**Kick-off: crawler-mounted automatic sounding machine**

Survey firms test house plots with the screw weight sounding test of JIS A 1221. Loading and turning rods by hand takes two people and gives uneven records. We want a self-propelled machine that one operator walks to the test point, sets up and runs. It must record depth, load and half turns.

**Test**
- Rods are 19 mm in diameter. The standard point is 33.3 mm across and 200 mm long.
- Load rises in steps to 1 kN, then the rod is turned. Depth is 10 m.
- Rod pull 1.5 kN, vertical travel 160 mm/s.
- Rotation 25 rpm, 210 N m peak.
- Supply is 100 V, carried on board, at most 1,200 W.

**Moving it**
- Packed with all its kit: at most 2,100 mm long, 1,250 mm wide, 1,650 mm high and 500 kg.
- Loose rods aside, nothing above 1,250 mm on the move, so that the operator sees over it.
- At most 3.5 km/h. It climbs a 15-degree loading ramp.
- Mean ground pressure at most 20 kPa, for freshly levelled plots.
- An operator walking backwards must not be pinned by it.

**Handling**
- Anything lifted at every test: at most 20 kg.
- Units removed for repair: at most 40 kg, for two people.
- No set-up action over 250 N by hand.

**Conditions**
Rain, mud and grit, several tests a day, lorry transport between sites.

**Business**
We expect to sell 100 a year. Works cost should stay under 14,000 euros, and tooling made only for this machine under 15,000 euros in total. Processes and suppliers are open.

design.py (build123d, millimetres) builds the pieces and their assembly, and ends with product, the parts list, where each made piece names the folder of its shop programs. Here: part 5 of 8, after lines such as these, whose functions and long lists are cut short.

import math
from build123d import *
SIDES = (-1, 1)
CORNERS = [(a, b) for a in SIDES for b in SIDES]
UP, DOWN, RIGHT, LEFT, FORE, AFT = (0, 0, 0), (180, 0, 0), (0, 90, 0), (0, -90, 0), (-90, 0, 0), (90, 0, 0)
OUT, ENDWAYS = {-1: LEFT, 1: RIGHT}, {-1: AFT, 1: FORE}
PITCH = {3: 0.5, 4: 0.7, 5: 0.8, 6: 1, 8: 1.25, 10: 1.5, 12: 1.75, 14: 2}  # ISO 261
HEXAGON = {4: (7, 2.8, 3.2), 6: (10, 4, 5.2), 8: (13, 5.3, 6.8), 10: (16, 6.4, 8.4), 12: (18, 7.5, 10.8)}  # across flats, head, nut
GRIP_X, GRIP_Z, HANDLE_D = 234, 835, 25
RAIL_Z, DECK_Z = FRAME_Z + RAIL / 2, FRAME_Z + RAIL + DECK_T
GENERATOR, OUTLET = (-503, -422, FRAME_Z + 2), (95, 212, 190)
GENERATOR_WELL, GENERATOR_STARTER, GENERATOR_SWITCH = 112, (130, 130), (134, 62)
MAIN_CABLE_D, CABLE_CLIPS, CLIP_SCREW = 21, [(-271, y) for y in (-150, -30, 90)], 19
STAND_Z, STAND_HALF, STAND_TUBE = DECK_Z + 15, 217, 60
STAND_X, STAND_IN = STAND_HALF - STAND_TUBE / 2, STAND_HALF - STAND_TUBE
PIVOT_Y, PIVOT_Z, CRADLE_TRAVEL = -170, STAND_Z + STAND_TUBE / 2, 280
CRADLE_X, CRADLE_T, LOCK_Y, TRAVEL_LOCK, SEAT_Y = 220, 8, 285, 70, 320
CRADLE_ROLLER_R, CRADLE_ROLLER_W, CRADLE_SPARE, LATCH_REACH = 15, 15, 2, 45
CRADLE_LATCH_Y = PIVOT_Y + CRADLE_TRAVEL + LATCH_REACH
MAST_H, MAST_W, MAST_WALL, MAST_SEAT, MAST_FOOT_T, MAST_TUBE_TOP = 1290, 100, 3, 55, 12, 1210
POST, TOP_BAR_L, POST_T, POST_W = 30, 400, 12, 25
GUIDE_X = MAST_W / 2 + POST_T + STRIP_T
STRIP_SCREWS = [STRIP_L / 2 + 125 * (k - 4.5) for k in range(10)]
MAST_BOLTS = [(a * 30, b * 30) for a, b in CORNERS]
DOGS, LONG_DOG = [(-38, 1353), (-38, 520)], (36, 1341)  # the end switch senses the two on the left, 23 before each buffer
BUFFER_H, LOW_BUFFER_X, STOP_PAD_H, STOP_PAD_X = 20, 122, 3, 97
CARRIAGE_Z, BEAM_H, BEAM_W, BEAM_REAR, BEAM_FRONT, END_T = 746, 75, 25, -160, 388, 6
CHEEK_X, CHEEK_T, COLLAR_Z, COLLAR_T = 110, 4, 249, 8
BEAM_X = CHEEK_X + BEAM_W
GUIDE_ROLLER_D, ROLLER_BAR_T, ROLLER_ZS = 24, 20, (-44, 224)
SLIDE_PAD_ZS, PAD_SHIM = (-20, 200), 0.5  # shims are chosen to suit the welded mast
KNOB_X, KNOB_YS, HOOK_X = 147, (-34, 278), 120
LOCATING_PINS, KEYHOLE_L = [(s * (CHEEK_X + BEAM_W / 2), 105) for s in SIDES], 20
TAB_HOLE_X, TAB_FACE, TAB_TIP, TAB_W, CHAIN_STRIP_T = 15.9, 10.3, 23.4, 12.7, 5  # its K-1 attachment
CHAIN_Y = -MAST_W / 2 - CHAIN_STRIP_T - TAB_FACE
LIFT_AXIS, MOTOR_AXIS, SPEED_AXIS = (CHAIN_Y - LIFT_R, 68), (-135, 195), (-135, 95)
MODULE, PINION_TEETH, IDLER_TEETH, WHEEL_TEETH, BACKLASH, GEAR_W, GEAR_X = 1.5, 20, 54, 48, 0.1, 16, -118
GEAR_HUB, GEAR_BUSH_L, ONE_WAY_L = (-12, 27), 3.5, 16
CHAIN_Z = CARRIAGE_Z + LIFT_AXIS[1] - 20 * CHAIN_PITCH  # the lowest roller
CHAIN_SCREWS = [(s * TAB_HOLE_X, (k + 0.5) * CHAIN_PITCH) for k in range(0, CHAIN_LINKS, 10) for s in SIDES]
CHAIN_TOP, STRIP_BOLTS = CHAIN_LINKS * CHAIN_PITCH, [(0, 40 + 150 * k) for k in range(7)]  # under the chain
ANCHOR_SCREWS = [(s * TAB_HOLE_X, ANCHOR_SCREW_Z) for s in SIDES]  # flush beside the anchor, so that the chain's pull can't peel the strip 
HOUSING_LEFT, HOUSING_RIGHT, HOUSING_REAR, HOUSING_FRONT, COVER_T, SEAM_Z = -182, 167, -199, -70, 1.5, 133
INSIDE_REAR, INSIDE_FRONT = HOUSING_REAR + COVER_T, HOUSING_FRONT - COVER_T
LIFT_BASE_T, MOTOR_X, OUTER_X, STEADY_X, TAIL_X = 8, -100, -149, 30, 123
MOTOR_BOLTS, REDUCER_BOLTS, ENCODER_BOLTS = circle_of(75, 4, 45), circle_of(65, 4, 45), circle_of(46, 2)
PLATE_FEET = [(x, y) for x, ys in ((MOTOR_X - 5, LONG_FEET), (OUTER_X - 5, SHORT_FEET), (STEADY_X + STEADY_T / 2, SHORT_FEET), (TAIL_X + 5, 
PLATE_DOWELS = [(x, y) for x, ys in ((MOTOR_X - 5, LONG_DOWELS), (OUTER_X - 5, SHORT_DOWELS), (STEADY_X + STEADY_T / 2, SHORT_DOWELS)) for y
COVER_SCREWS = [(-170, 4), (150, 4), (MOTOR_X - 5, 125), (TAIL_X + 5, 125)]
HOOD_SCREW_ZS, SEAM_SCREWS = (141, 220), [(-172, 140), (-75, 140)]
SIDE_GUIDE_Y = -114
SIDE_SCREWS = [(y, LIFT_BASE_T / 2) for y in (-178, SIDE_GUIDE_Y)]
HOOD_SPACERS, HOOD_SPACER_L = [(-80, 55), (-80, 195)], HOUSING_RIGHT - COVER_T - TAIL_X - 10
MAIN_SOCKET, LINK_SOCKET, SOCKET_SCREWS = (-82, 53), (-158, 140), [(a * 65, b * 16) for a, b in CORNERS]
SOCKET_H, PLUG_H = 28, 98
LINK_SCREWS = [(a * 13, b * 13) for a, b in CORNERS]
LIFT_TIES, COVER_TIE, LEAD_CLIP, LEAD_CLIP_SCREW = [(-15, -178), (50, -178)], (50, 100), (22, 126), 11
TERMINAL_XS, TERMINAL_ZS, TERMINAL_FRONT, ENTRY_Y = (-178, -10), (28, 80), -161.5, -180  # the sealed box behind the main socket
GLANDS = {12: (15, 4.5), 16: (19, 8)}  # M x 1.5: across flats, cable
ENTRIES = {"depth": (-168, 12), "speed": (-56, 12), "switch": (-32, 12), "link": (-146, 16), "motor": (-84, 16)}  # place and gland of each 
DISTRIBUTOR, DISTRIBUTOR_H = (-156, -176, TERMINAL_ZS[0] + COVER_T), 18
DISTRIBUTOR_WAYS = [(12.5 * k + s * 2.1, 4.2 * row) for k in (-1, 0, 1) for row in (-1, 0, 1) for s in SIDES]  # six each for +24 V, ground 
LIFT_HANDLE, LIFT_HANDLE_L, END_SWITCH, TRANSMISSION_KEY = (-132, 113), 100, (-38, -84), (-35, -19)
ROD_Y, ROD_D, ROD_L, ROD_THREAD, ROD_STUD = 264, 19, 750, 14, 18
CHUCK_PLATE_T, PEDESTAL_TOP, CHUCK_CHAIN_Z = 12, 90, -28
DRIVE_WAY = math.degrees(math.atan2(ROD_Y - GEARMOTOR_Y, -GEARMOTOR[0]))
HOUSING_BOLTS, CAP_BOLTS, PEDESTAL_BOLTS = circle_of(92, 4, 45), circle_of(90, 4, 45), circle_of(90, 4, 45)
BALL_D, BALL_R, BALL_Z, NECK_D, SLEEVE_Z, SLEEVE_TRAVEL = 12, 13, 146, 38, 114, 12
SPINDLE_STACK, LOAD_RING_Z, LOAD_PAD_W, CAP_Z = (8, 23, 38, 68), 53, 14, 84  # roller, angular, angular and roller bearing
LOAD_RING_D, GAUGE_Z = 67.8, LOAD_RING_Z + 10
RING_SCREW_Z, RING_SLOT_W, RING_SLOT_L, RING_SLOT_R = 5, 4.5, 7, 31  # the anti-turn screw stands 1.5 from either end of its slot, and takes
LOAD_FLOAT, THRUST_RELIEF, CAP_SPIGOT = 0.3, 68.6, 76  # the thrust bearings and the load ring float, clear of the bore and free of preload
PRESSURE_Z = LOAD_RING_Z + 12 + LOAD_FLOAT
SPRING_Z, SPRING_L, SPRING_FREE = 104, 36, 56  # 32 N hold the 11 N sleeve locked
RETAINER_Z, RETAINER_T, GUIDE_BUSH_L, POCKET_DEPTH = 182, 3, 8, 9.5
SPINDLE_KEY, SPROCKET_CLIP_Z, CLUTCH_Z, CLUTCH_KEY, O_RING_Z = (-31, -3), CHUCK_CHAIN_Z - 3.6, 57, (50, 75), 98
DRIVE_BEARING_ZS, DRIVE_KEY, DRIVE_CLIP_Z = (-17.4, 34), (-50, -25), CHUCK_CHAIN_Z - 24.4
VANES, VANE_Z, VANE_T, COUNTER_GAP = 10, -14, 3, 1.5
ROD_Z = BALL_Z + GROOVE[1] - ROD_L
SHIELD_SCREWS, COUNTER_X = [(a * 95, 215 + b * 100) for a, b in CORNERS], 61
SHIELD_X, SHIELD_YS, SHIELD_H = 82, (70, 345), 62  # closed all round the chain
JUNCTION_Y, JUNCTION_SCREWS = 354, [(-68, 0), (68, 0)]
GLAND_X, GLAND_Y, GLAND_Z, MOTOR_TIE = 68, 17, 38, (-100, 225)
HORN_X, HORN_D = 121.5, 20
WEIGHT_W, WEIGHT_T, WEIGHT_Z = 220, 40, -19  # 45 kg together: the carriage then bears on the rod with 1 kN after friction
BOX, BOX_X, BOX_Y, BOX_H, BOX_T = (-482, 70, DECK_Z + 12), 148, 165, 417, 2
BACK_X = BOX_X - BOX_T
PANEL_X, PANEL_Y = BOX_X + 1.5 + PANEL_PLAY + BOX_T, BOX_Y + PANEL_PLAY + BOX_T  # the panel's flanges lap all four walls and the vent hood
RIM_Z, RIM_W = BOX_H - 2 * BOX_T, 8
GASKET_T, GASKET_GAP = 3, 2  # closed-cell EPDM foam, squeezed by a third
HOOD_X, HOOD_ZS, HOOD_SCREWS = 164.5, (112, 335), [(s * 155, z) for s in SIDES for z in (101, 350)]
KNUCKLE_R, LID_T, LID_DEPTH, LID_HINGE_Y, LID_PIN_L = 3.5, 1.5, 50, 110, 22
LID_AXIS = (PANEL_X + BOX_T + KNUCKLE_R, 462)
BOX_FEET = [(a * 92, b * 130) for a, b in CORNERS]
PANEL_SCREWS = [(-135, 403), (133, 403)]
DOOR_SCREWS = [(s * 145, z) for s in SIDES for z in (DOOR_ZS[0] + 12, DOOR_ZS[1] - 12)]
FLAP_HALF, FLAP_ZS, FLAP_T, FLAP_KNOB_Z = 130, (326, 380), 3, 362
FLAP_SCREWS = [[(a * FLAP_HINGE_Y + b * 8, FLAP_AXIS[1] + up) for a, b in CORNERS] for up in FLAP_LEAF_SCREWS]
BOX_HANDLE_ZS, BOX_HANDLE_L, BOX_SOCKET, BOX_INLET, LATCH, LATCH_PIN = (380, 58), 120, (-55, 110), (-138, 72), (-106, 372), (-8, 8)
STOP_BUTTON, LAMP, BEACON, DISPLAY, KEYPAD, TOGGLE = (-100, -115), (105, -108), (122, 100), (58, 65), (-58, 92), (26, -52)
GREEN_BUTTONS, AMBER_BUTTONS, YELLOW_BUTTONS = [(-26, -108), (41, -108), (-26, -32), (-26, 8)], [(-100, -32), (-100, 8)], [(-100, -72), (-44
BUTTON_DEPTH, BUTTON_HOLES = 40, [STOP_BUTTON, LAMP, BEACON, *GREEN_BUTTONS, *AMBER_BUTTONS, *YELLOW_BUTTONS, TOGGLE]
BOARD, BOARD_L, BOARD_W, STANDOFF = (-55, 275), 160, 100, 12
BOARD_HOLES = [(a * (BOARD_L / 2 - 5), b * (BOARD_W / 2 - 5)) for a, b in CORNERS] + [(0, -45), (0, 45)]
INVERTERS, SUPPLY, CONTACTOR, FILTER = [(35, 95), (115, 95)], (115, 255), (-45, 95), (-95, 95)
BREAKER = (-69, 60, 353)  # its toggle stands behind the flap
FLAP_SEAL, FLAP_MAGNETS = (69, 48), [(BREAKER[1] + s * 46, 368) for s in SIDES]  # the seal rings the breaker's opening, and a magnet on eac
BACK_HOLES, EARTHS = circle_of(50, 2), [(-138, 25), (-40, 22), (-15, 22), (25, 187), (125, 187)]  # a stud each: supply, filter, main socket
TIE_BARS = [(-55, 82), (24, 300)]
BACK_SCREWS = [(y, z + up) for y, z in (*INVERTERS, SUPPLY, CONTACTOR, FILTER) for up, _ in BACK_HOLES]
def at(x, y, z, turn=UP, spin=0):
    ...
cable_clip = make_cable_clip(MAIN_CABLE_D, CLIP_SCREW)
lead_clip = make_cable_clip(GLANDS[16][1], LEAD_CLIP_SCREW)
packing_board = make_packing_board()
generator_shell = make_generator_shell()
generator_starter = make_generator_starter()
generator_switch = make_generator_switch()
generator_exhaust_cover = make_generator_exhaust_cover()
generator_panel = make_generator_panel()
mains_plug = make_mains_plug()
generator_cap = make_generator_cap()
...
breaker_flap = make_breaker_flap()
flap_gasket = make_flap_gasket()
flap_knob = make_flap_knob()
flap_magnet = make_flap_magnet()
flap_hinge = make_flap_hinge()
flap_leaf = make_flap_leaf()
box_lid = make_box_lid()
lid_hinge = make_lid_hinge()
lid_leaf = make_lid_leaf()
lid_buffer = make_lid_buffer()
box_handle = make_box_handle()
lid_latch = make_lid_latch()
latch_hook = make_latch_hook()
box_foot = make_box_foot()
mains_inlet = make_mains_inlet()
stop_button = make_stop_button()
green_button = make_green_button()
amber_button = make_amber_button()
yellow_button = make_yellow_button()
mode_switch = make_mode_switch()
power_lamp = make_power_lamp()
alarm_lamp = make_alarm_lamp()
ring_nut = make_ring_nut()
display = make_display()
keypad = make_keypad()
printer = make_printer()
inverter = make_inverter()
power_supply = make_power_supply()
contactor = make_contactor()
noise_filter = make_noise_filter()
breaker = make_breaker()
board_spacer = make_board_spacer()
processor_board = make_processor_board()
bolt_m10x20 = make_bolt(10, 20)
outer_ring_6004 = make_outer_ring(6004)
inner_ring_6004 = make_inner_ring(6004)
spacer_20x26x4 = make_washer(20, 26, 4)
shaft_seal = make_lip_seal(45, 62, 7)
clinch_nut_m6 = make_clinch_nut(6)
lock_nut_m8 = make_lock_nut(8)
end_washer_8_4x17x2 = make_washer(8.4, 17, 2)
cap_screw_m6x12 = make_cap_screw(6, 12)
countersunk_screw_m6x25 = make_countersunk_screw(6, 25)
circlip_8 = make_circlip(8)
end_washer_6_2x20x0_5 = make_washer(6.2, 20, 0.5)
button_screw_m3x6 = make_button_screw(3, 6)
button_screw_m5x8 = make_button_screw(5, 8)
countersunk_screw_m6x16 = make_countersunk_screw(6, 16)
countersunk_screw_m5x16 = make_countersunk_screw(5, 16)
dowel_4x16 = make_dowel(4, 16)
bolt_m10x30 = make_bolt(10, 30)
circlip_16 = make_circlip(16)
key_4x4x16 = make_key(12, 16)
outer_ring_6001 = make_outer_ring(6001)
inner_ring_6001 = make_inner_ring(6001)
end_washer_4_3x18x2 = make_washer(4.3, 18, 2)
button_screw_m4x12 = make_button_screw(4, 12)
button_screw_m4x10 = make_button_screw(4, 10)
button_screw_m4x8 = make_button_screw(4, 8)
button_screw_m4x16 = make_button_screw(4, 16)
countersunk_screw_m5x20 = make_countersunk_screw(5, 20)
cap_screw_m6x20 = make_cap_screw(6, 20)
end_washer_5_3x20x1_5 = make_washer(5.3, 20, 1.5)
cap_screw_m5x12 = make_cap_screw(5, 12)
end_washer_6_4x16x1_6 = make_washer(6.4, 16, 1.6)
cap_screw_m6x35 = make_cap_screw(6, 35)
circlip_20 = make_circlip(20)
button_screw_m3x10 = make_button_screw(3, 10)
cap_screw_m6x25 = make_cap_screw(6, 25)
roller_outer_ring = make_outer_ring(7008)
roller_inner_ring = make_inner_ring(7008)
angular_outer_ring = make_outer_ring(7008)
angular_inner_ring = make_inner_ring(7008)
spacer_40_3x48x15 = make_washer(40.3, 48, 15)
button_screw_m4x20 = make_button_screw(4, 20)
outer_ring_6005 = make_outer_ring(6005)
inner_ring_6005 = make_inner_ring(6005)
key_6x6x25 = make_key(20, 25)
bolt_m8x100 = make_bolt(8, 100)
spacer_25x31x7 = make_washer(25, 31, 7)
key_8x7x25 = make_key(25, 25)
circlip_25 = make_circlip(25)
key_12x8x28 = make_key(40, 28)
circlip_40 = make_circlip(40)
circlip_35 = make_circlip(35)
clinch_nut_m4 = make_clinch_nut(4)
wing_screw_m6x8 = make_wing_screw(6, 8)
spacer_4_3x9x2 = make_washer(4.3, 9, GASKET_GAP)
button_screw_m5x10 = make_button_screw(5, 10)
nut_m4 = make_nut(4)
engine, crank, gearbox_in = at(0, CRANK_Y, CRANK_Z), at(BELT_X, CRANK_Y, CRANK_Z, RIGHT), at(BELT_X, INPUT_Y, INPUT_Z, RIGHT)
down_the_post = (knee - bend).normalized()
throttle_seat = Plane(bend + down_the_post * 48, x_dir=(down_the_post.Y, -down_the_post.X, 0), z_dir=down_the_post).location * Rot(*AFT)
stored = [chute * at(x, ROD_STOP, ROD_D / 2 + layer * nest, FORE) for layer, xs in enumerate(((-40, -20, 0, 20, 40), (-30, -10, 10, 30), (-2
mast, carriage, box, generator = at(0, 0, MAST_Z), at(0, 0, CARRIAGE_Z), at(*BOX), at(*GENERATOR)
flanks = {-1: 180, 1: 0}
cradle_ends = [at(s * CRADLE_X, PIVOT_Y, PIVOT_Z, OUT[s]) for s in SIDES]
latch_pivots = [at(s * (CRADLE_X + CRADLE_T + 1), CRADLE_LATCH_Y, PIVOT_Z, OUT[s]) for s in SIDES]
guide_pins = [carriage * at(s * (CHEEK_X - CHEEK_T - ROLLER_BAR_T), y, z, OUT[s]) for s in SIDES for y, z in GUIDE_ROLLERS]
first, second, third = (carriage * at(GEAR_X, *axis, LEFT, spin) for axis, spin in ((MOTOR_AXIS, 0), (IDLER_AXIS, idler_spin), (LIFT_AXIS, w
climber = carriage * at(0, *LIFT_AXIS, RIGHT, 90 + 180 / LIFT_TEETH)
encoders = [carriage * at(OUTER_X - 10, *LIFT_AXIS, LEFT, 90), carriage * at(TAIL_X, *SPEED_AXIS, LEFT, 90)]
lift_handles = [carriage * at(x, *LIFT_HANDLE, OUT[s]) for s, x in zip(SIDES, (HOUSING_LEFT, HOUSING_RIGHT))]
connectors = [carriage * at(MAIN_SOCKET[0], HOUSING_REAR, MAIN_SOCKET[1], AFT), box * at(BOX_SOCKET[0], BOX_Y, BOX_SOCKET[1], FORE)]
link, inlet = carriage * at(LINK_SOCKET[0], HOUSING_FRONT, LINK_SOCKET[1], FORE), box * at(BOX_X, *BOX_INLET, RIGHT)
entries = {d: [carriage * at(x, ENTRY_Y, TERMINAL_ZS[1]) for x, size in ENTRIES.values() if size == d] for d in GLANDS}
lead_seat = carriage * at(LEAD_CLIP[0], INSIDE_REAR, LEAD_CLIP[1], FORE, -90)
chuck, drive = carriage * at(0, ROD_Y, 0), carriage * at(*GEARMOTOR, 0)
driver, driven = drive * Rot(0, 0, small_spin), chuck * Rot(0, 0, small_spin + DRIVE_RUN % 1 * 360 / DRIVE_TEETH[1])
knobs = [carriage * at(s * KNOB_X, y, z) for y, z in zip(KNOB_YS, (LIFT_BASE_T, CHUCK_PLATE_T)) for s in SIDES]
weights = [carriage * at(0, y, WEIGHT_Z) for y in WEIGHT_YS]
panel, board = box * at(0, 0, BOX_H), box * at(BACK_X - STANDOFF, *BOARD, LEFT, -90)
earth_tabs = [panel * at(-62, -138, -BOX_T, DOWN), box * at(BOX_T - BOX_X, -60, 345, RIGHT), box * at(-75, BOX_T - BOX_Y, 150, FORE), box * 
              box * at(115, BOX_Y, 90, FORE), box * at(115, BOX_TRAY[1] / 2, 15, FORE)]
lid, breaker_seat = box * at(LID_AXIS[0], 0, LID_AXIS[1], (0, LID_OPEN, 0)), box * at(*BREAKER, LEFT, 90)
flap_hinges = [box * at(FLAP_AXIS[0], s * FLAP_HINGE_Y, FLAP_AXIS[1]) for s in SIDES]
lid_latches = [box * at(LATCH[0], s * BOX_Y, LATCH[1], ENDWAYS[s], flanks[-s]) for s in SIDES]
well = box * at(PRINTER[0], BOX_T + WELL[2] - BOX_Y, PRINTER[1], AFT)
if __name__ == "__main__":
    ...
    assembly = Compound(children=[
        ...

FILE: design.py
        carriage * at(0, 0, COLLAR_Z) * collar,  # Collar-1
        *[carriage * at(s * CHEEK_X, 0, 0, spin=flanks[s]) * guide_cheek for s in SIDES],  # Guide cheek
        *[carriage * at(s * (CHEEK_X - CHEEK_T), 0, z, spin=flanks[s]) * roller_bar for s in SIDES for z in ROLLER_ZS],  # Roller bar
        *[carriage * at(s * (CHEEK_X + BEAM_W / 2), 0, -BEAM_H / 2) * beam_tube for s in SIDES],  # Beam tube
        *[carriage * at(0, y, 0) * beam_end for y in (BEAM_REAR - END_T, BEAM_FRONT)],  # Beam end
        *[carriage * at(s * KNOB_X, y, 0, spin=flanks[s]) * clamp_lug for y in KNOB_YS for s in SIDES],  # Clamp lug
        *[carriage * at(x, y, 0) * locating_pin for x, y in LOCATING_PINS],  # Locating pin
        *[place * roller_pin for place in guide_pins],  # Roller pin
        *[place * at(0, 0, ROLLER_BAR_T + CHEEK_T) * lock_nut_m8 for place in guide_pins],  # Lock nut M8
        *[place * at(0, 0, -23) * guide_roller_hub for place in guide_pins],  # Guide roller hub
        *[place * at(0, 0, -23) * guide_roller for place in guide_pins],  # Guide roller
        *[place * at(0, 0, -23.8) * circlip_8 for place in guide_pins],  # Circlip 8
        *[carriage * at(s * (CHEEK_X - CHEEK_T - PAD_SHIM), 0, z, OUT[s]) * end_washer_6_2x20x0_5 for s in SIDES for z in SLIDE_PAD_ZS],  # End washer 6.2x20x0.5
        *[carriage * at(s * (CHEEK_X - CHEEK_T), 0, z, OUT[s]) * slide_pad for s in SIDES for z in SLIDE_PAD_ZS],  # Slide pad
        mast * mast_tube,  # Mast tube-1
        at(0, MAST_WALL - MAST_W / 2, CHAIN_Z) * chain_nut_strip,  # Chain nut strip-1
        mast * mast_foot,  # Mast foot-1
        at(0, 0, STAND_Z + MAST_TUBE_TOP) * mast_cap,  # Mast cap-1
        *[mast * at(s * (MAST_W + POST_T) / 2, 0, 0, spin=flanks[s]) * guide_post for s in SIDES],  # Guide post
        at(0, 0, STAND_Z + MAST_H - POST / 2) * top_bar,  # Top bar-1
        *[at(s * (TOP_BAR_L / 2 - 2), 0, STAND_Z + MAST_H - POST / 2, OUT[s]) * bar_cap for s in SIDES],  # Bar cap
        *[at(x, -MAST_W / 2, z, AFT) * switch_dog for x, z in DOGS],  # Switch dog
        at(LONG_DOG[0], -MAST_W / 2, LONG_DOG[1], AFT) * long_dog,  # Long dog-1
        *[mast * at(s * GUIDE_X, 0, 0, spin=flanks[s]) * guide_strip for s in SIDES],  # Guide strip
        *[mast * at(s * (GUIDE_X - 0.28), 0, z, OUT[s]) * countersunk_screw_m6x25 for s in SIDES for z in STRIP_SCREWS],  # Countersunk screw M6x25
        *[at(s * STOP_PAD_X, 0, STAND_Z + MAST_H - POST) * stop_pad for s in SIDES],  # Stop pad
        at(0, -MAST_W / 2, CHAIN_Z) * chain_strip,  # Chain strip-1
        at(0, CHAIN_Y, CHAIN_Z + CHAIN_TOP) * chain_anchor,  # Chain anchor-1
        *[at(x, CHAIN_Y + TAB_FACE + 0.08, CHAIN_Z + z, AFT) * countersunk_screw_m6x16 for x, z in STRIP_BOLTS],  # Countersunk screw M6x16
        *[at(x, CHAIN_Y + TAB_FACE + 0.1, CHAIN_Z + z, AFT) * countersunk_screw_m5x16 for x, z in ANCHOR_SCREWS],  # Countersunk screw M5x16
        at(0, CHAIN_Y, CHAIN_Z) * lift_chain,  # Lift chain-1
        *[at(x, CHAIN_Y + TAB_FACE - 2, CHAIN_Z + z, AFT) * button_screw_m5x8 for x, z in CHAIN_SCREWS],  # Button screw M5x8
        at(0, 0, STAND_Z + MAST_SEAT) * mast_seat,  # Mast seat-1
        *[at(s * STAND_X, 0, PIVOT_Z) * stand_rail for s in SIDES],  # Stand rail
        at(0, ROD_Y, STAND_Z + MAST_SEAT) * rod_guide,  # Rod guide-1
        *[at(s * STAND_HALF, PIVOT_Y, PIVOT_Z, OUT[s]) * pivot_bush for s in SIDES],  # Pivot bush
        *[at(s * LOW_BUFFER_X, 0, STAND_Z + MAST_SEAT) * buffer for s in SIDES],  # Buffer
        *[at(x, y, STAND_Z + MAST_SEAT - 6, DOWN) * bolt_m10x20 for x, y in MAST_BOLTS],  # Bolt M10x20
        at(0, PIVOT_Y, PIVOT_Z, RIGHT) * pivot_shaft,  # Pivot shaft-1
        *[place * cradle_roller_hub for place in cradle_ends],  # Cradle roller hub
        *[place * cradle_roller for place in cradle_ends],  # Cradle roller
        *[place * at(0, 0, CRADLE_ROLLER_W) * bolt_m10x30 for place in cradle_ends],  # Bolt M10x30
        *[at(s * (CRADLE_X + CRADLE_T + 3.5) - 2.5, CRADLE_LATCH_Y, PIVOT_Z) * cradle_latch for s in SIDES],  # Cradle latch
        *[place * latch_screw for place in latch_pivots],  # Latch screw
        at(CRADLE_X + CRADLE_T + 1, LOCK_Y, PIVOT_Z, RIGHT) * lock_pin,  # Lock pin-1
        third * hollow_gear,  # Hollow gear-1
        *[third * at(0, 0, sum(GEAR_HUB) / 2 - k * ONE_WAY_L) * one_way_clutch for k in range(2)],  # One way clutch
        *[third * at(0, 0, z, turn) * gear_bush for z, turn in zip(GEAR_HUB, (UP, DOWN))],  # Gear bush
        third * transmission_shaft,  # Transmission shaft-1
        third * at(0, 0, GEAR_HUB[1]) * circlip_16,  # Circlip 16-1
        third * at(0, 0, TRANSMISSION_KEY[0]) * key_4x4x16,  # Key 4x4x16-1
        second * idler_gear,  # Idler gear-1
        *[second * at(0, 0, GEAR_W / 2, turn) * outer_ring_6001 for turn in (UP, DOWN)],  # Outer ring 6001
        *[second * at(0, 0, GEAR_W / 2, turn) * inner_ring_6001 for turn in (UP, DOWN)],  # Inner ring 6001
        second * idler_sleeve,  # Idler sleeve-1
        carriage * gear_hood,  # Gear hood-1
        carriage * at(HOUSING_LEFT, 0, 0) * gear_hood_side,  # Gear hood side-1
        lift_handles[0] * lift_handle,  # Lift handle-1
        *[lift_handles[0] * at(0, s * LIFT_HANDLE_L / 2, -COVER_T, DOWN) * end_washer_4_3x18x2 for s in SIDES],  # End washer 4.3x18x2
        *[lift_handles[0] * at(0, s * LIFT_HANDLE_L / 2, -COVER_T - 2, DOWN) * button_screw_m4x12 for s in SIDES],  # Button screw M4x12
        link * link_socket,  # Link socket-1
        *[link * at(x, y, -COVER_T, DOWN) * button_screw_m3x6 for x, y in LINK_SCREWS],  # Button screw M3x6
        carriage * belt_hood,  # Belt hood-1
        carriage * at(HOUSING_RIGHT, 0, 0) * belt_hood_side,  # Belt hood side-1
        lift_handles[1] * lift_handle,  # Lift handle-2
        *[lift_handles[1] * at(0, s * LIFT_HANDLE_L / 2, -COVER_T, DOWN) * end_washer_4_3x18x2 for s in SIDES],  # End washer 4.3x18x2
        *[lift_handles[1] * at(0, s * LIFT_HANDLE_L / 2, -COVER_T - 2, DOWN) * button_screw_m4x12 for s in SIDES],  # Button screw M4x12
        carriage * at(0, HOUSING_REAR, 0) * lift_cover,  # Lift cover-1
        carriage * terminal_box,  # Terminal box-1
        *[carriage * at(x + s * COVER_T / 2, 0, 0) * terminal_box_end for s, x in zip(SIDES, TERMINAL_XS)],  # Terminal box end

        *[carriage * at(x, INSIDE_REAR, z) * seam_tab for x, z in SEAM_SCREWS],  # Seam tab
        *[place * cable_gland_m12 for place in entries[12]],  # Cable gland M12
        *[place * cable_gland_m16 for place in entries[16]],  # Cable gland M16
        *[place * at(0, 0, -COVER_T, DOWN) * gland_nut_m12 for place in entries[12]],  # Gland nut M12
        *[place * at(0, 0, -COVER_T, DOWN) * gland_nut_m16 for place in entries[16]],  # Gland nut M16
        carriage * at(*DISTRIBUTOR) * distribution_block,  # Distribution block-1
        lead_seat * at(-LEAD_CLIP_SCREW, 0, 0) * lead_clip,  # Lead clip-1
        lead_seat * at(0, 0, -COVER_T, DOWN) * button_screw_m4x12,  # Button screw M4x12-5
        connectors[0] * main_socket,  # Main socket-1
        carriage * lift_base,  # Lift base-1
        carriage * at(0, BEAM_REAR - END_T, 0) * hook_strip,  # Hook strip-1
        *[carriage * at(s * (BEAM_X + 0.5), SIDE_GUIDE_Y, -5, (0, flanks[s], 0)) * at(0, 0, 5) * side_guide for s in SIDES],  # Side guide
        carriage * at(*END_SWITCH, LIFT_BASE_T) * end_switch,  # End switch-1
        *[carriage * at(END_SWITCH[0], END_SWITCH[1] + y, LIFT_BASE_T + 10) * button_screw_m4x16 for y in (-6, 4)],  # Button screw M4x16
        *[place * at(x, y, 10) * button_screw_m4x16 for place in connectors for x, y in SOCKET_SCREWS],  # Button screw M4x16
        *[carriage * at(x, y, LIFT_BASE_T, spin=90) * tie_mount for x, y in LIFT_TIES],  # Tie mount
        carriage * at(COVER_TIE[0], INSIDE_REAR, COVER_TIE[1], FORE, 90) * tie_mount,  # Tie mount-3
        carriage * at(MOTOR_X, 0, 0) * motor_plate,  # Motor plate-1
        *[carriage * at(x, y, 0.1, DOWN) * countersunk_screw_m5x20 for x, y in PLATE_FEET[:2]],  # Countersunk screw M5x20
        carriage * at(MOTOR_X, *LIFT_AXIS, RIGHT) * reducer,  # Reducer-1
        third * at(0, 0, GEAR_X - MOTOR_X, DOWN) * reducer_input,  # Reducer input-1
        climber * reducer_output,  # Reducer output-1
        carriage * at(MOTOR_X, *MOTOR_AXIS) * lift_motor,  # Lift motor-1
        first * lift_rotor,  # Lift rotor-1
        *[carriage * at(MOTOR_X - 10, axis[0] + y, axis[1] + z, LEFT) * cap_screw_m6x20 for axis, bolts in ((LIFT_AXIS, REDUCER_BOLTS), (MOTOR_AXIS, MOTOR_BOLTS)) for y, z in bolts],  # Cap screw M6x20
        first * motor_pinion,  # Motor pinion-1
        first * at(0, 0, GEAR_W) * end_washer_5_3x20x1_5,  # End washer 5.3x20x1.5-1
        first * at(0, 0, GEAR_W + 1.5) * cap_screw_m5x12,  # Cap screw M5x12-1
        second * at(0, 0, GEAR_W) * end_washer_6_4x16x1_6,  # End washer 6.4x16x1.6-1
        second * at(0, 0, GEAR_W + 1.6) * cap_screw_m6x35,  # Cap screw M6x35-1
        carriage * at(OUTER_X, 0, 0) * outer_plate,  # Outer plate-1
        third * at(0, 0, 31) * outer_ring_6001,  # Outer ring 6001-3
        third * at(0, 0, 31) * inner_ring_6001,  # Inner ring 6001-3
        encoders[0] * depth_encoder,  # Depth encoder-1
        encoders[0] * depth_encoder_hub,  # Depth encoder hub-1
        climber * lift_sprocket,  # Lift sprocket-1
        climber * at(0, 0, STEADY_X - 4) * spacer_20x26x4,  # Spacer 20x26x4-1
        carriage * at(STEADY_X, 0, 0) * steady_plate,  # Steady plate-1
        climber * at(0, 0, STEADY_X) * outer_ring_6004,  # Outer ring 6004-13
        climber * at(0, 0, STEADY_X) * inner_ring_6004,  # Inner ring 6004-13
        climber * at(0, 0, STEADY_X + 12) * circlip_20,  # Circlip 20-1
        carriage * at(TAIL_X, 0, 0) * tail_plate,  # Tail plate-1
        encoders[1] * speed_encoder,  # Speed encoder-1
        encoders[1] * speed_encoder_shaft,  # Speed encoder shaft-1
        *[encoders[1] * at(x, y, 2) * button_screw_m3x10 for x, y in ENCODER_BOLTS],  # Button screw M3x10
        *[encoders[0] * at(x, y, 2) * button_screw_m3x10 for x, y in ENCODER_BOLTS],  # Button screw M3x10
        *[carriage * at(x, y, 0.1, DOWN) * countersunk_screw_m5x20 for x, y in PLATE_FEET[2:]],  # Countersunk screw M5x20
        *[carriage * at(x, y, 0.5) * dowel_4x16 for x, y in PLATE_DOWELS],  # Dowel 4x16
        *[carriage * at(TAIL_X + 19, *axis, RIGHT) * encoder_pulley for axis in (MOTOR_AXIS, SPEED_AXIS)],  # Encoder pulley
        carriage * at(TAIL_X + 19, *MOTOR_AXIS, RIGHT) * encoder_belt,  # Encoder belt-1
        *[carriage * at(x, HOUSING_REAR, z, AFT) * button_screw_m4x10 for x, z in COVER_SCREWS + SEAM_SCREWS + [(TAIL_X + 5, z) for z in HOOD_SCREW_ZS]],  # Button screw M4x10
        *[carriage * at(x, y, z, OUT[s]) * button_screw_m4x8 for s, x in zip(SIDES, (HOUSING_LEFT, HOUSING_RIGHT)) for y, z in SIDE_SCREWS],  # Button screw M4x8
        *[carriage * at(TAIL_X + 10, y, z, RIGHT) * hood_spacer for y, z in HOOD_SPACERS],  # Hood spacer
        *[carriage * at(HOUSING_RIGHT, y, z, RIGHT) * button_screw_m4x8 for y, z in HOOD_SPACERS],  # Button screw M4x8
        *[carriage * at(s * HOOK_X, BEAM_REAR - END_T - 6, -12, AFT) * cap_screw_m6x12 for s in SIDES],  # Cap screw M6x12
        carriage * chuck_plate,  # Chuck plate-1
        *[carriage * at(s * HORN_X, 295, CHUCK_PLATE_T + HORN_D / 2) * weight_horn for s in SIDES],  # Weight horn
        *[carriage * at(s * 140, 191, CHUCK_PLATE_T) * chuck_handle for s in SIDES],  # Chuck handle
        chuck * chuck_housing,  # Chuck housing-1
        *[chuck * at(x, y, 0, DOWN) * cap_screw_m6x25 for x, y in HOUSING_BOLTS],  # Cap screw M6x25
        chuck * at(0, 0, 0.5) * shaft_seal,  # Shaft seal-1
        driven * spindle,  # Spindle-1
        chuck * at(0, 0, SPINDLE_STACK[0]) * roller_outer_ring,  # Roller outer ring-1
        chuck * at(0, 0, SPINDLE_STACK[0]) * roller_inner_ring,  # Roller inner ring-1
        chuck * at(0, 0, SPINDLE_STACK[1]) * angular_outer_ring,  # Angular outer ring-1
        chuck * at(0, 0, SPINDLE_STACK[1]) * angular_inner_ring,  # Angular inner ring-1
        chuck * at(0, 0, SPINDLE_STACK[2]) * angular_outer_ring,  # Angular outer ring-2
        chuck * at(0, 0, SPINDLE_STACK[2]) * angular_inner_ring,  # Angular inner ring-2
        chuck * at(0, 0, LOAD_RING_Z) * spacer_40_3x48x15,  # Spacer 40.3x48x15-1
        chuck * at(0, 0, LOAD_RING_Z) * load_ring,  # Load ring-1
        *[chuck * at(s * 30.3, 0, GAUGE_Z) * strain_gauge for s in SIDES],  # Strain gauge
        chuck * at(-52, 0, LOAD_RING_Z + RING_SCREW_Z, LEFT) * button_screw_m4x20,  # Button screw M4x20-1
        chuck * at(52, 0, GAUGE_Z, RIGHT) * gauge_grommet,  # Gauge grommet-1
        chuck * at(0, 0, PRESSURE_Z) * pressure_plate,  # Pressure plate-1
        chuck * at(0, 0, SPINDLE_STACK[3] + LOAD_FLOAT) * roller_outer_ring,  # Roller outer ring-2
        chuck * at(0, 0, SPINDLE_STACK[3]) * roller_inner_ring,  # Roller inner ring-2
        chuck * at(0, 0, SPINDLE_STACK[3] + 15) * spindle_lock_nut,  # Spindle lock nut-1
        chuck * at(0, 0, O_RING_Z) * spindle_o_ring,  # Spindle O ring-1
        chuck * at(0, 0, SPRING_Z - 12) * spring_seat,  # Spring seat-1
        chuck * at(0, 0, CAP_Z) * chuck_cap,  # Chuck cap-1
        *[chuck * at(x, y, CAP_Z + 8) * cap_screw_m6x20 for x, y in CAP_BOLTS],  # Cap screw M6x20
        chuck * at(0, 0, CAP_Z + 18, DOWN) * shaft_seal,  # Shaft seal-2
        chuck * at(COUNTER_X, 0, 0, spin=30) * turn_counter,  # Turn counter-1
        drive * pedestal,  # Pedestal-1
        drive * at(0, 0, DRIVE_BEARING_ZS[0]) * outer_ring_6005,  # Outer ring 6005-1
        drive * at(0, 0, DRIVE_BEARING_ZS[0]) * inner_ring_6005,  # Inner ring 6005-1
        drive * at(0, 0, DRIVE_BEARING_ZS[1]) * outer_ring_6005,  # Outer ring 6005-2
        drive * at(0, 0, DRIVE_BEARING_ZS[1]) * inner_ring_6005,  # Inner ring 6005-2
        driver * drive_shaft,  # Drive shaft-1
        driver * at(0, 0, CLUTCH_Z) * chuck_clutch,  # Chuck clutch-1
        driver * at(17.5, 0, CLUTCH_KEY[0]) * key_6x6x25,  # Key 6x6x25-1
        drive * at(0, 0, PEDESTAL_TOP) * gearmotor,  # Gearmotor-1
        driver * at(0, 0, PEDESTAL_TOP) * gearmotor_shaft,  # Gearmotor shaft-1
        *[drive * at(x, y, 0, DOWN) * end_washer_8_4x17x2 for x, y in PEDESTAL_BOLTS],  # End washer 8.4x17x2
        *[drive * at(x, y, -2, DOWN) * bolt_m8x100 for x, y in PEDESTAL_BOLTS],  # Bolt M8x100
        drive * at(0, 0, DRIVE_BEARING_ZS[0], DOWN) * spacer_25x31x7,  # Spacer 25x31x7-1
        driver * at(0, 0, DRIVE_KEY[0]) * key_8x7x25,  # Key 8x7x25-1
        driver * at(0, 0, CHUCK_CHAIN_Z, DOWN) * drive_sprocket,  # Drive sprocket-1
        driver * at(0, 0, DRIVE_CLIP_Z, DOWN) * circlip_25,  # Circlip 25-1
        driven * at(0, 0, SPINDLE_KEY[0]) * key_12x8x28,  # Key 12x8x28-1
        driven * at(0, 0, CHUCK_CHAIN_Z) * chuck_sprocket,  # Chuck sprocket-1
        driven * at(0, 0, VANE_Z) * vane_wheel,  # Vane wheel-1
        driven * at(0, 0, SPROCKET_CLIP_Z, DOWN) * circlip_40,  # Circlip 40-1
        drive * at(0, 0, CHUCK_CHAIN_Z, spin=DRIVE_WAY) * chuck_chain,  # Chuck chain-1
        carriage * mud_shield,  # Mud shield-1
        *[carriage * at(0, y + s * 0.75, 0) * shield_end for s, y in zip(SIDES, SHIELD_YS)],  # Shield end
        *[carriage * at(x, y, -1.5, DOWN) * button_screw_m4x10 for x, y in SHIELD_SCREWS],  # Button screw M4x10
        carriage * at(*MOTOR_TIE, CHUCK_PLATE_T) * tie_mount,  # Tie mount-4
        carriage * at(0, JUNCTION_Y, CHUCK_PLATE_T) * junction_box,  # Junction box-1
        *[carriage * at(x, JUNCTION_Y + y, CHUCK_PLATE_T + 3) * button_screw_m4x10 for x, y in JUNCTION_SCREWS],  # Button screw M4x10
        *[place * clamp_block for place in knobs],  # Clamp block
        *[place * at(0, 0, 26) * clamp_knob for place in knobs],  # Clamp knob
        driven * at(0, 0, ROD_Z) * rod,  # Rod-1
        driven * at(0, 0, ROD_Z) * screw_point,  # Screw point-1
        chuck * at(0, 0, SPRING_Z) * sleeve_spring,  # Sleeve spring-1
        *[driven * at(0, 0, BALL_Z, spin=120 * k) * at(BALL_R, 0, 0) * chuck_ball for k in range(3)],  # Chuck ball
        chuck * at(0, 0, SLEEVE_Z) * chuck_sleeve,  # Chuck sleeve-1
        chuck * at(0, 0, RETAINER_Z) * sleeve_bush,  # Sleeve bush-1
        chuck * at(0, 0, RETAINER_Z) * sleeve_retainer,  # Sleeve retainer-1
        chuck * at(0, 0, RETAINER_Z + RETAINER_T) * circlip_35,  # Circlip 35-1
        *[place * Rot(*FORE) * square_weight for place in weights[:2]],  # Square weight
        *[place * at(s * WEIGHT_W / 2, 0, 0, OUT[s]) * weight_handle for place in weights[:2] for s in SIDES],  # Weight handle
        weights[2] * Rot(*FORE) * octagon_weight,  # Octagon weight-1
        *[weights[2] * at(s * WEIGHT_W / 2, 0, 0, OUT[s]) * weight_handle for s in SIDES],  # Weight handle
        panel * box_panel,  # Box panel-1
        box * at(PANEL_X, 0, 0) * hinge_rail,  # Hinge rail-1
        *[box * at(LID_AXIS[0], s * LID_HINGE_Y, LID_AXIS[1]) * lid_hinge for s in SIDES],  # Lid hinge
        *[lid * at(0, s * LID_HINGE_Y, 0) * lid_leaf for s in SIDES],  # Lid leaf
        lid * box_lid,  # Box lid-1
        *[lid * at(-134 - LID_AXIS[0], s * 149, -KNUCKLE_R - LID_T, DOWN) * lid_buffer for s in SIDES],  # Lid buffer
        earth_tabs[0] * earth_tab,  # Earth tab-1
        panel * at(*STOP_BUTTON, 0) * stop_button,  # Stop button-1
        *[panel * at(x, y, 0) * green_button for x, y in GREEN_BUTTONS],  # Green button
        *[panel * at(x, y, 0) * amber_button for x, y in AMBER_BUTTONS],  # Amber button
        *[panel * at(x, y, 0) * yellow_button for x, y in YELLOW_BUTTONS],  # Yellow button
        panel * at(*TOGGLE, 0) * mode_switch,  # Mode switch-1
        panel * at(*LAMP, 0) * power_lamp,  # Power lamp-1
        panel * at(*BEACON, 0) * alarm_lamp,  # Alarm lamp-1
        *[panel * at(x, y, -BOX_T) * ring_nut for x, y in BUTTON_HOLES],  # Ring nut
        panel * at(*DISPLAY, 0) * display,  # Display-1
        panel * at(*KEYPAD, 0) * keypad,  # Keypad-1
        box * box_back,  # Box back-1
        box * box_body,  # Box body-1
        *[box * at(x, 0, z) * tie_bar for x, z in TIE_BARS],  # Tie bar
        box * at(50, BOX_T - BOX_Y, 185, FORE, 90) * tie_mount,  # Tie mount-5
        box * at(BOX_T - BOX_X, -35, 298, RIGHT) * tie_mount,  # Tie mount-6
        box * box_end,  # Box end-1
        box * at(0, 0, RIM_Z) * box_rim,  # Box rim-1
        well * printer_well,  # Printer well-1
        box * at(*BREAKER) * breaker_bracket,  # Breaker bracket-1
        *[place * earth_tab for place in earth_tabs[1:3]],  # Earth tab
        *[box * at(x, y, BOX_T) * clinch_nut_m6 for x, y in BOX_FEET],  # Clinch nut M6
        *[box * at(BACK_X, y, z, LEFT) * clinch_nut_m4 for y, z in HOOD_SCREWS],  # Clinch nut M4
        *[box * at(BOX_T - BOX_X, y, z, RIGHT) * clinch_nut_m4 for y, z in DOOR_SCREWS],  # Clinch nut M4
        *[box * at(x, s * (BOX_Y - BOX_T), z, ENDWAYS[-s]) * clinch_nut_m4 for s in SIDES for x, z in PANEL_SCREWS],  # Clinch nut M4
        *[place * at(x, y, -t, DOWN) * clinch_nut_m4 for place, t in zip(connectors, (COVER_T, BOX_T)) for x, y in SOCKET_SCREWS],  # Clinch nut M4
        *[box * at(x, y, 0, DOWN) * box_foot for x, y in BOX_FEET],  # Box foot
        *[box * at(0, s * BOX_Y, z, ENDWAYS[s]) * box_handle for s in SIDES for z in BOX_HANDLE_ZS],  # Box handle
        *[box * at(b * BOX_HANDLE_L / 2, a * (BOX_Y - BOX_T), z, ENDWAYS[-a]) * button_screw_m5x10 for a, b in CORNERS for z in BOX_HANDLE_ZS],  # Button screw M5x10
        *[place * lid_latch for place in lid_latches],  # Lid latch
        *[place * latch_hook for place in lid_latches],  # Latch hook
        *[box * at(LATCH[0], b * (BOX_Y - BOX_T), LATCH[1] + a * 8, ENDWAYS[-b]) * button_screw_m3x6 for a, b in CORNERS],  # Button screw M3x6
        connectors[1] * main_socket,  # Main socket-2
        connectors[1] * Rot(0, 0, 180) * socket_cover,  # Socket cover-1
        inlet * mains_inlet,  # Mains inlet-1
        *[inlet * at(x, y, -BOX_T, DOWN) * button_screw_m3x6 for x, y in LINK_SCREWS],  # Button screw M3x6
        *[box * at(BACK_X, y, z, LEFT) * earth_stud for y, z in EARTHS],  # Earth stud
        *[box * at(BACK_X - 1, y, z, LEFT) * nut_m4 for y, z in EARTHS],  # Nut M4
        *[box * at(BACK_X, y, z, LEFT) * inverter for y, z in INVERTERS],  # Inverter
        box * at(BACK_X, *SUPPLY, LEFT) * power_supply,  # Power supply-1
        box * at(BACK_X, *CONTACTOR, LEFT) * contactor,  # Contactor-1
        box * at(BACK_X, *FILTER, LEFT) * noise_filter,  # Noise filter-1
        breaker_seat * breaker,  # Breaker-1
        *[box * at(BOX_X, y, z, RIGHT) * button_screw_m4x10 for y, z in BACK_SCREWS],  # Button screw M4x10
        *[breaker_seat * at(x, y, -BOX_T, DOWN) * button_screw_m4x10 for x, y in BACK_HOLES],  # Button screw M4x10
        *[board * at(x, y, -STANDOFF) * board_spacer for x, y in BOARD_HOLES],  # Board spacer
        *[board * at(x, y, -STANDOFF - BOX_T, DOWN) * button_screw_m3x6 for x, y in BOARD_HOLES],  # Button screw M3x6
        board * processor_board,  # Processor board-1
        *[board * at(x, y, 1.6) * button_screw_m3x6 for x, y in BOARD_HOLES],  # Button screw M3x6
        *[box * at(BACK_X - HEXAGON[4][2] - 2, y, z, LEFT) * nut_m4 for y, z in EARTHS],  # Nut M4
        lead_seat * at(0, 0, 3) * nut_m4,  # Nut M4-11
        well * at(0, 0, BOX_T) * printer,  # Printer-1
        box * at(-BOX_X, 0, 0) * flap_gasket,  # Flap gasket-1
        box * at(-BOX_X - GASKET_GAP, 0, 0) * breaker_flap,  # Breaker flap-1
        *[place * flap_hinge for place in flap_hinges],  # Flap hinge
        *[place * flap_leaf for place in flap_hinges],  # Flap leaf
        box * at(-BOX_X - GASKET_GAP - FLAP_T, 0, FLAP_KNOB_Z, LEFT) * flap_knob,  # Flap knob-1
        *[box * at(-BOX_X, y, z, LEFT) * flap_magnet for y, z in FLAP_MAGNETS],  # Flap magnet
        *[box * at(BOX_T - BOX_X, y, z, RIGHT) * button_screw_m3x6 for y, z in FLAP_SCREWS[0]],  # Button screw M3x6
        *[box * at(-BOX_X - GASKET_GAP, y, z, RIGHT) * button_screw_m3x6 for y, z in [*FLAP_SCREWS[1], (0, FLAP_KNOB_Z)]],  # Button screw M3x6
        box * at(0, 0, RIM_Z) * panel_gasket,  # Panel gasket-1
        *[box * at(x, s * BOX_Y, z, ENDWAYS[s]) * panel_screw for s in SIDES for x, z in PANEL_SCREWS],  # Panel screw
        box * at(-BOX_X, 0, 0) * door_gasket,  # Door gasket-1
        *[box * at(-BOX_X, y, z, LEFT) * spacer_4_3x9x2 for y, z in DOOR_SCREWS],  # Spacer 4.3x9x2
        box * at(-BOX_X - GASKET_GAP, 0, 0) * box_door,  # Box door-1
        earth_tabs[3] * earth_tab,  # Earth tab-4
        *[box * at(-BOX_X - GASKET_GAP - BOX_T, y, z, LEFT) * button_screw_m4x10 for y, z in DOOR_SCREWS],  # Button screw M4x10
        box * vent_hood,  # Vent hood-1
        box * vent_baffle,  # Vent baffle-1
        *[box * at(BOX_X + 1.5, y, z, RIGHT) * button_screw_m4x10 for y, z in HOOD_SCREWS],  # Button screw M4x10
        generator * generator_shell,  # Generator shell-1
        generator * at(0, -200, 0) * generator_exhaust_cover,  # Generator exhaust cover-1
        generator * at(0, 200, 0) * generator_panel,  # Generator panel-1
        generator * at(0, 164, 384) * generator_cap,  # Generator cap-1
        generator * at(GENERATOR_WELL, *GENERATOR_STARTER) * generator_starter,  # Generator starter-1
        generator * at(GENERATOR_WELL, *GENERATOR_SWITCH) * generator_switch,  # Generator switch-1
        generator * at(*OUTLET) * mains_plug,  # Mains plug-1
        *[box * at(x, y, -12, DOWN) * wing_screw_m6x8 for x, y in BOX_FEET],  # Wing screw M6x8
        *[place * earth_tab for place in earth_tabs[4:]],  # Earth tab
        *[place * at(0, 0, SOCKET_H) * main_plug for place in connectors],  # Main plug
        *[at(x, y, DECK_Z, spin=180) * cable_clip for x, y in CABLE_CLIPS],  # Cable clip
        *[at(x - CLIP_SCREW, y, DECK_Z + 3) * button_screw_m5x10 for x, y in CABLE_CLIPS],  # Button screw M5x10
        *[place * rod for place in stored[:5]],  # Rod
        *[place * rod for place in stored[5:9]],  # Rod
        stored[9] * rod,  # Rod-11
        *[stored[k] * at(0, 0, ROD_L) * rod for k in (3, 4)],  # Rod
        stored[8] * at(0, 0, ROD_L) * rod,  # Rod-14
        stored[10] * rod,  # Rod-15
        engine * at(0, 30, 212) * packing_board,  # Packing board-1
    ])

    X, Y, Z = [1, 0, 0], [0, 1, 0], [0, 0, 1]
    S235, S355, DC01, C45, STAINLESS = "mild steel S235", "structural steel S355", "steel DC01", "steel C45", "stainless steel 304"
    ALLOY, CASE, ALUMINIUM, POM = "alloy steel 42CrMo4", "case-hardening steel 16MnCr5", "aluminium 6061-T6", "acetal (POM)"
    YELLOW, WHITE, GREEN, BLACK, ZINC = "#d8d24a paint", "#ecebe0 paint", "#1c7a45 paint", "#202124 paint", "zinc steel"
    CAST, MOTOR_GREY, CONNECTOR_GREY = "#8c8c8a paint", "#9ea4ab paint", "#868d94 paint"
    ENGINE = "four-stroke petrol motor 118 cc, 2.6 kW at 3600 rpm, recoil start, shaft 20 mm"
    GEARBOX = "carrier gearbox 30:1 with drive clutch, reverse, steering dog clutches and brake"
    GENERATOR_SET = "inverter generator 100 V 1.6 kVA"
    LIFT_MOTOR = "three-phase induction motor 200 V 400 W, 4 poles, with spring brake 24 V 4 N m"
    CHUCK_MOTOR = "three-phase gear motor 200 V 400 W, gearbox 40:1, shaft 25 with low key 8 x 5"
    REDUCER = "planetary reducer 80 mm, 32:1, 150 N m, 240 N m peak"
    DEPTH_ENCODER, SPEED_ENCODER = "hollow shaft encoder 38 mm, 24 V push-pull, 100 pulses, clamp hub 8", "shaft encoder 38 mm, 24 V push-pull, 1024 pulses"
    STEERING, CLUTCH, THROTTLE = "cable lever with clamp, 25 mm", "clutch control lever with over-centre detent, springs off 10 degrees from engaged", "thumb throttle and engine stop switch with clamp, 25 mm"
    IDLER_PULLEY, TRACK_ROLLER = "flat idler pulley 80 x 20 on a sealed bearing, hub tapped M10", "yoke track roller NATR8, sealed, 8 x 24 x 15"
    CRADLE_ROLLER = "yoke track roller NATR10, sealed, 10 x 30 x 15"
    PLUNGER = "long-stroke spring plunger M12 with thread lock, stroke 20, spring return 30 to 60 N"
    CONNECTOR = "heavy-duty connector 24B, 24 poles and leading PE, 500 V 16 A, IP65: bulkhead socket with flange gasket, two locking levers and cover; hood with M32 EMC gland for 18 to 25 mm"
    LID_HINGE, FLAP_HINGE = "weld-on lift-off hinge 60 x 60 x 2, opens 270 degrees", "stainless torque hinge 30 x 37, 0.7 N m, tapped M3"
    TOGGLE_LATCH, FOAM = "toggle latch 24 x 50 with over-centre detent", "foam"

    def made(folder, material, finish, threads=None):
        return {"folder": folder, "material": material, "finish": finish, **({"threads": threads} if threads else {})}

    def bought(name, material, finish, grams, threads=None):
        return {"bought": name, "material": material, "finish": finish, "grams": grams, **({"threads": threads} if threads else {})}

    def tapped(d, start, end, pitch=None):
        return {"male": False, "d": d, "pitch": pitch or PITCH[d], "from": start, "to": end}

    def stud(d, start, end, pitch=None):
        return {"male": True, "d": d, "pitch": pitch or PITCH[d], "from": [0, 0, start], "to": [0, 0, end]}

    def copies(name, low, high):
        return [f"{name}-{k}" for k in range(low, high + 1)]

    def joined(how, one, *others):
        return [[one, other, how] for other in others]

    def put(names, way, travel):
        return {"put": names, "from": way, "travel": travel}

    def hinge(moves, on, place, axis, **more):
        return {"name": moves, "type": "hinge", "on": on, "moves": moves, "at": list(place), "axis": axis, **more}

    def slide(moves, on, place, axis, low, high, **more):
        return {**hinge(moves, on, place, axis, **more), "type": "slide", "range": [low, high]}

    BACK_THREADS = [tapped(4, (x, y, 0), (x, y, 10)) for x, y in BACK_HOLES]
    BARREL = [{**stud(10, 0, -14), "d": 22}]
    HANDS = ("left", "right")
    BACK, REAR, BELOW = [-1, 0, 0], [0, -1, 0], [0, 0, -1]

    def in_box(x, y, z):
        return [BOX[0] + x, BOX[1] + y, BOX[2] + z]

    def riding(x, y, z):
        return [x, y, CARRIAGE_Z + z]

    def end(on, by, place, out, **more):
        return {"on": on, "by": by, "at": place, "out": out, **more}

    def terminals(on, unit, depth, up, out, by="ferrule", across=0, pitch=14):
        """On a unit of the box's back wall."""
        return end(on, by, in_box(BACK_X - depth, unit[0] + across, unit[1] + up), out, row=Y, **({"pitch": pitch} if by == "ferrule" else {}))

    def earth_ring(k, out):
        return end(f"Nut M4-{k}", "ring M4", in_box(BACK_X - 1 - HEXAGON[4][2], *EARTHS[k - 1]), out, row=BACK)

    def on_breaker(s):
        return end("Breaker-1", "ferrule", in_box(BREAKER[0] - 36, BREAKER[1] + s * 40, BREAKER[2]), [0, s, 0], row=Z, pitch=14)

    def on_tab(k):
        tip = Plane(earth_tabs[k - 1] * at(0, 0, 11))
        return end(f"Earth tab-{k}", "spade 6.3", list(tip.origin), list(tip.z_dir))

    def on_handlebar(along):
        return {"tie": "Right handlebar-1", "at": list((throttle_seat * at(0, along, HANDLE_D / 2 + 3)).position), "along": list(down_the_post)}

    def on_board(ref):
        return {"board": "Processor board-1", "ref": ref, "keyed": "numbered sleeve and length"}

    def under_panel(on, place, depth=BUTTON_DEPTH, by="solder"):
        return end(on, by, in_box(*place, BOX_H - depth), BELOW, row=X, **({"pitch": 8} if by == "solder" else {}))

    def on_bar(k, y, above):
        return {"tie": f"Tie bar-{k + 1}", "at": in_box(TIE_BARS[k][0], y, TIE_BARS[k][1] + above), "along": Y}

    def mains_pair(stage, start, finish, amps):
        return [[f"{pole}_{stage}", f"{start}.{k}", f"{finish}.{k}", f"2.5 mm2 {colour}", amps] for k, pole, colour in ((1, "L", "black"), (2, "N", "white"))]

    def straight(start, finish, nets, amps=0.3, size="AWG22"):
        return [[net, f"{start}.{k}", f"{finish}.{k}", f"{size} {COLOURS.get(net, 'blue')}", amps] for k, net in enumerate(nets, 1)]

    def on_pins(on, by, place, spots, used, out):
        pins = {str(pin): (place * at(*spots[pin], 0)).position for pin in used}
        return end(on, by, list(sum(pins.values(), Vector()) / len(pins)), out, row=X, pins={pin: list(spot) for pin, spot in pins.items()})

    def behind_socket(k, out, used=None):
        """The screw terminals of a 24B insert: two rows of twelve, and the earth screw at its end."""
        spots = {n + 1: (6.7 * (n % 12 - 5.5), 9.5 * SIDES[n // 12]) for n in range(24)} | {"PE": (-48, 0)}
        return on_pins(f"Main socket-{k}", "screw", connectors[k - 1], spots, used or spots, out)

    def on_distributor(used):
        return on_pins("Distribution block-1", "spring", carriage * at(*DISTRIBUTOR) * at(0, 0, DISTRIBUTOR_H), dict(enumerate(DISTRIBUTOR_WAYS, 1)), used, Z)

    def lift_lead(name, entry, way, nets, unit, run, tails, holds=None):
        """A unit's lead passes its gland bare; its own cores go to the socket, the shared ones to their way of the distribution block."""
        (x, size), gland = ENTRIES[entry], GLAND_COPIES[entry]
        own, shared = {net: MAIN_PINS[net] for net in nets if net not in SHARED}, {net: SHARED[net] + way for net in nets if net in SHARED}
        return {"name": name, "after": "@lift cover",
                "ends": {"unit": unit, "cores": end(gland, "strip", riding(x, ENTRY_Y, TERMINAL_ZS[1] - 10), BELOW, along=BELOW),
                         "socket": behind_socket(1, Y, own.values()), "block": on_distributor(shared.values())},
                "holds": {"gland": {"by": gland, "at": riding(x, ENTRY_Y, TERMINAL_ZS[1] + 5), "along": Z}, **(holds or {})},
                "runs": [["cores", 15, "gland", *run, "unit"], ["cores", tails[0], "socket"], ["cores", tails[1], "block"]],
                "cables": [{"kind": f"{len(nets)}x0.34 cable", "d": GLANDS[size][1], "from": "cores", "to": "unit", "cores": cores(nets)}],
                "wires": [single(net, f"cores.{k}", f"socket.{own[net]}" if net in own else f"block.{shared[net]}") for k, net in enumerate(nets, 1)]}

    def single(net, start, finish):
        size, amps = ("0.75 mm2", 3) if net in POWER_NETS else ("AWG22", 0.5)
        return [net, start, finish, f"{size} {COLOURS.get(net, 'black' if net in POWER_NETS else 'blue')}", amps]

    def from_socket(net, finish):
        return single(net, f"socket.{MAIN_PINS[net]}", finish)

    def cores(nets, pins=None):
        return [[net, str(pin), str(pin), COLOURS.get(net, "black") + " 0.75 mm2" * (net in DRIVE_NETS), 3 if net in POWER_NETS else 0.2] for pin, net in zip(pins or range(1, 25), nets)]

    COLOURS = {"+24V": "red", "+24V_IN": "red", "+3V3": "orange", "STOP_24V": "orange", "GND": "grey", "PE": "green-yellow"}
    LIFT_NETS, CHUCK_NETS = ([f"{motor}_{phase}" for phase in "UVW"] for motor in ("LIFT", "CHUCK"))
    POWER_NETS = [*LIFT_NETS, *CHUCK_NETS, "PE"]
    UNIT_NETS = ["+24V", "GND", "DEPTH_A", "DEPTH_B", "END", "TURNS", "LOAD", "STOP_24V", "BRAKE"]
    DRIVE_NETS, SIGNAL_NETS = [*LIFT_NETS, *CHUCK_NETS, "STOP_24V", "BRAKE", "PE"], ["LOAD", "GND", "DEPTH_A", "DEPTH_B", "SPEED_A", "SPEED_B", "END", "TURNS", "+24V"]
    SIGNAL_PIN, SPEED_GND_PIN = 15, 24  # the signals lie in the insert's other row; the inverter's encoder input has a return of its own
    MAIN_PINS = {net: k for nets, start in ((DRIVE_NETS, 1), (SIGNAL_NETS, SIGNAL_PIN)) for k, net in enumerate(nets, start)} | {"PE": "PE"}
    LINK_NETS = ["CHUCK_U", "PE", "CHUCK_W", "CHUCK_V", "+24V", "TURNS", "LOAD", "GND"]  # M23 power insert: 2 is the leading earth contact, bonded to the shell
    SHARED = {"+24V": 0, "GND": 6, "PE": 12}  # where each begins on the distribution block
    GLAND_COPIES = dict(zip(ENTRIES, copies("Cable gland M12", 1, 3) + copies("Cable gland M16", 1, 2)))
    PUSH_BUTTONS = list(zip([*copies("Green button", 1, 4), *copies("Amber button", 1, 2)], GREEN_BUTTONS + AMBER_BUTTONS))
    SPARE_KEYS = list(zip([*copies("Yellow button", 1, 2), "Mode switch-1"], [*YELLOW_BUTTONS, TOGGLE]))
    KILL_WIRES = [["IGNITION", "switch.1", "ignition.1", "0.75 mm2 black", 1], ["ENGINE_EARTH", "switch.2", "ignition.2", "0.75 mm2 green", 1]]
    OUTLET_PLACE = (generator * at(*OUTLET) * at(40, 10, 0)).position
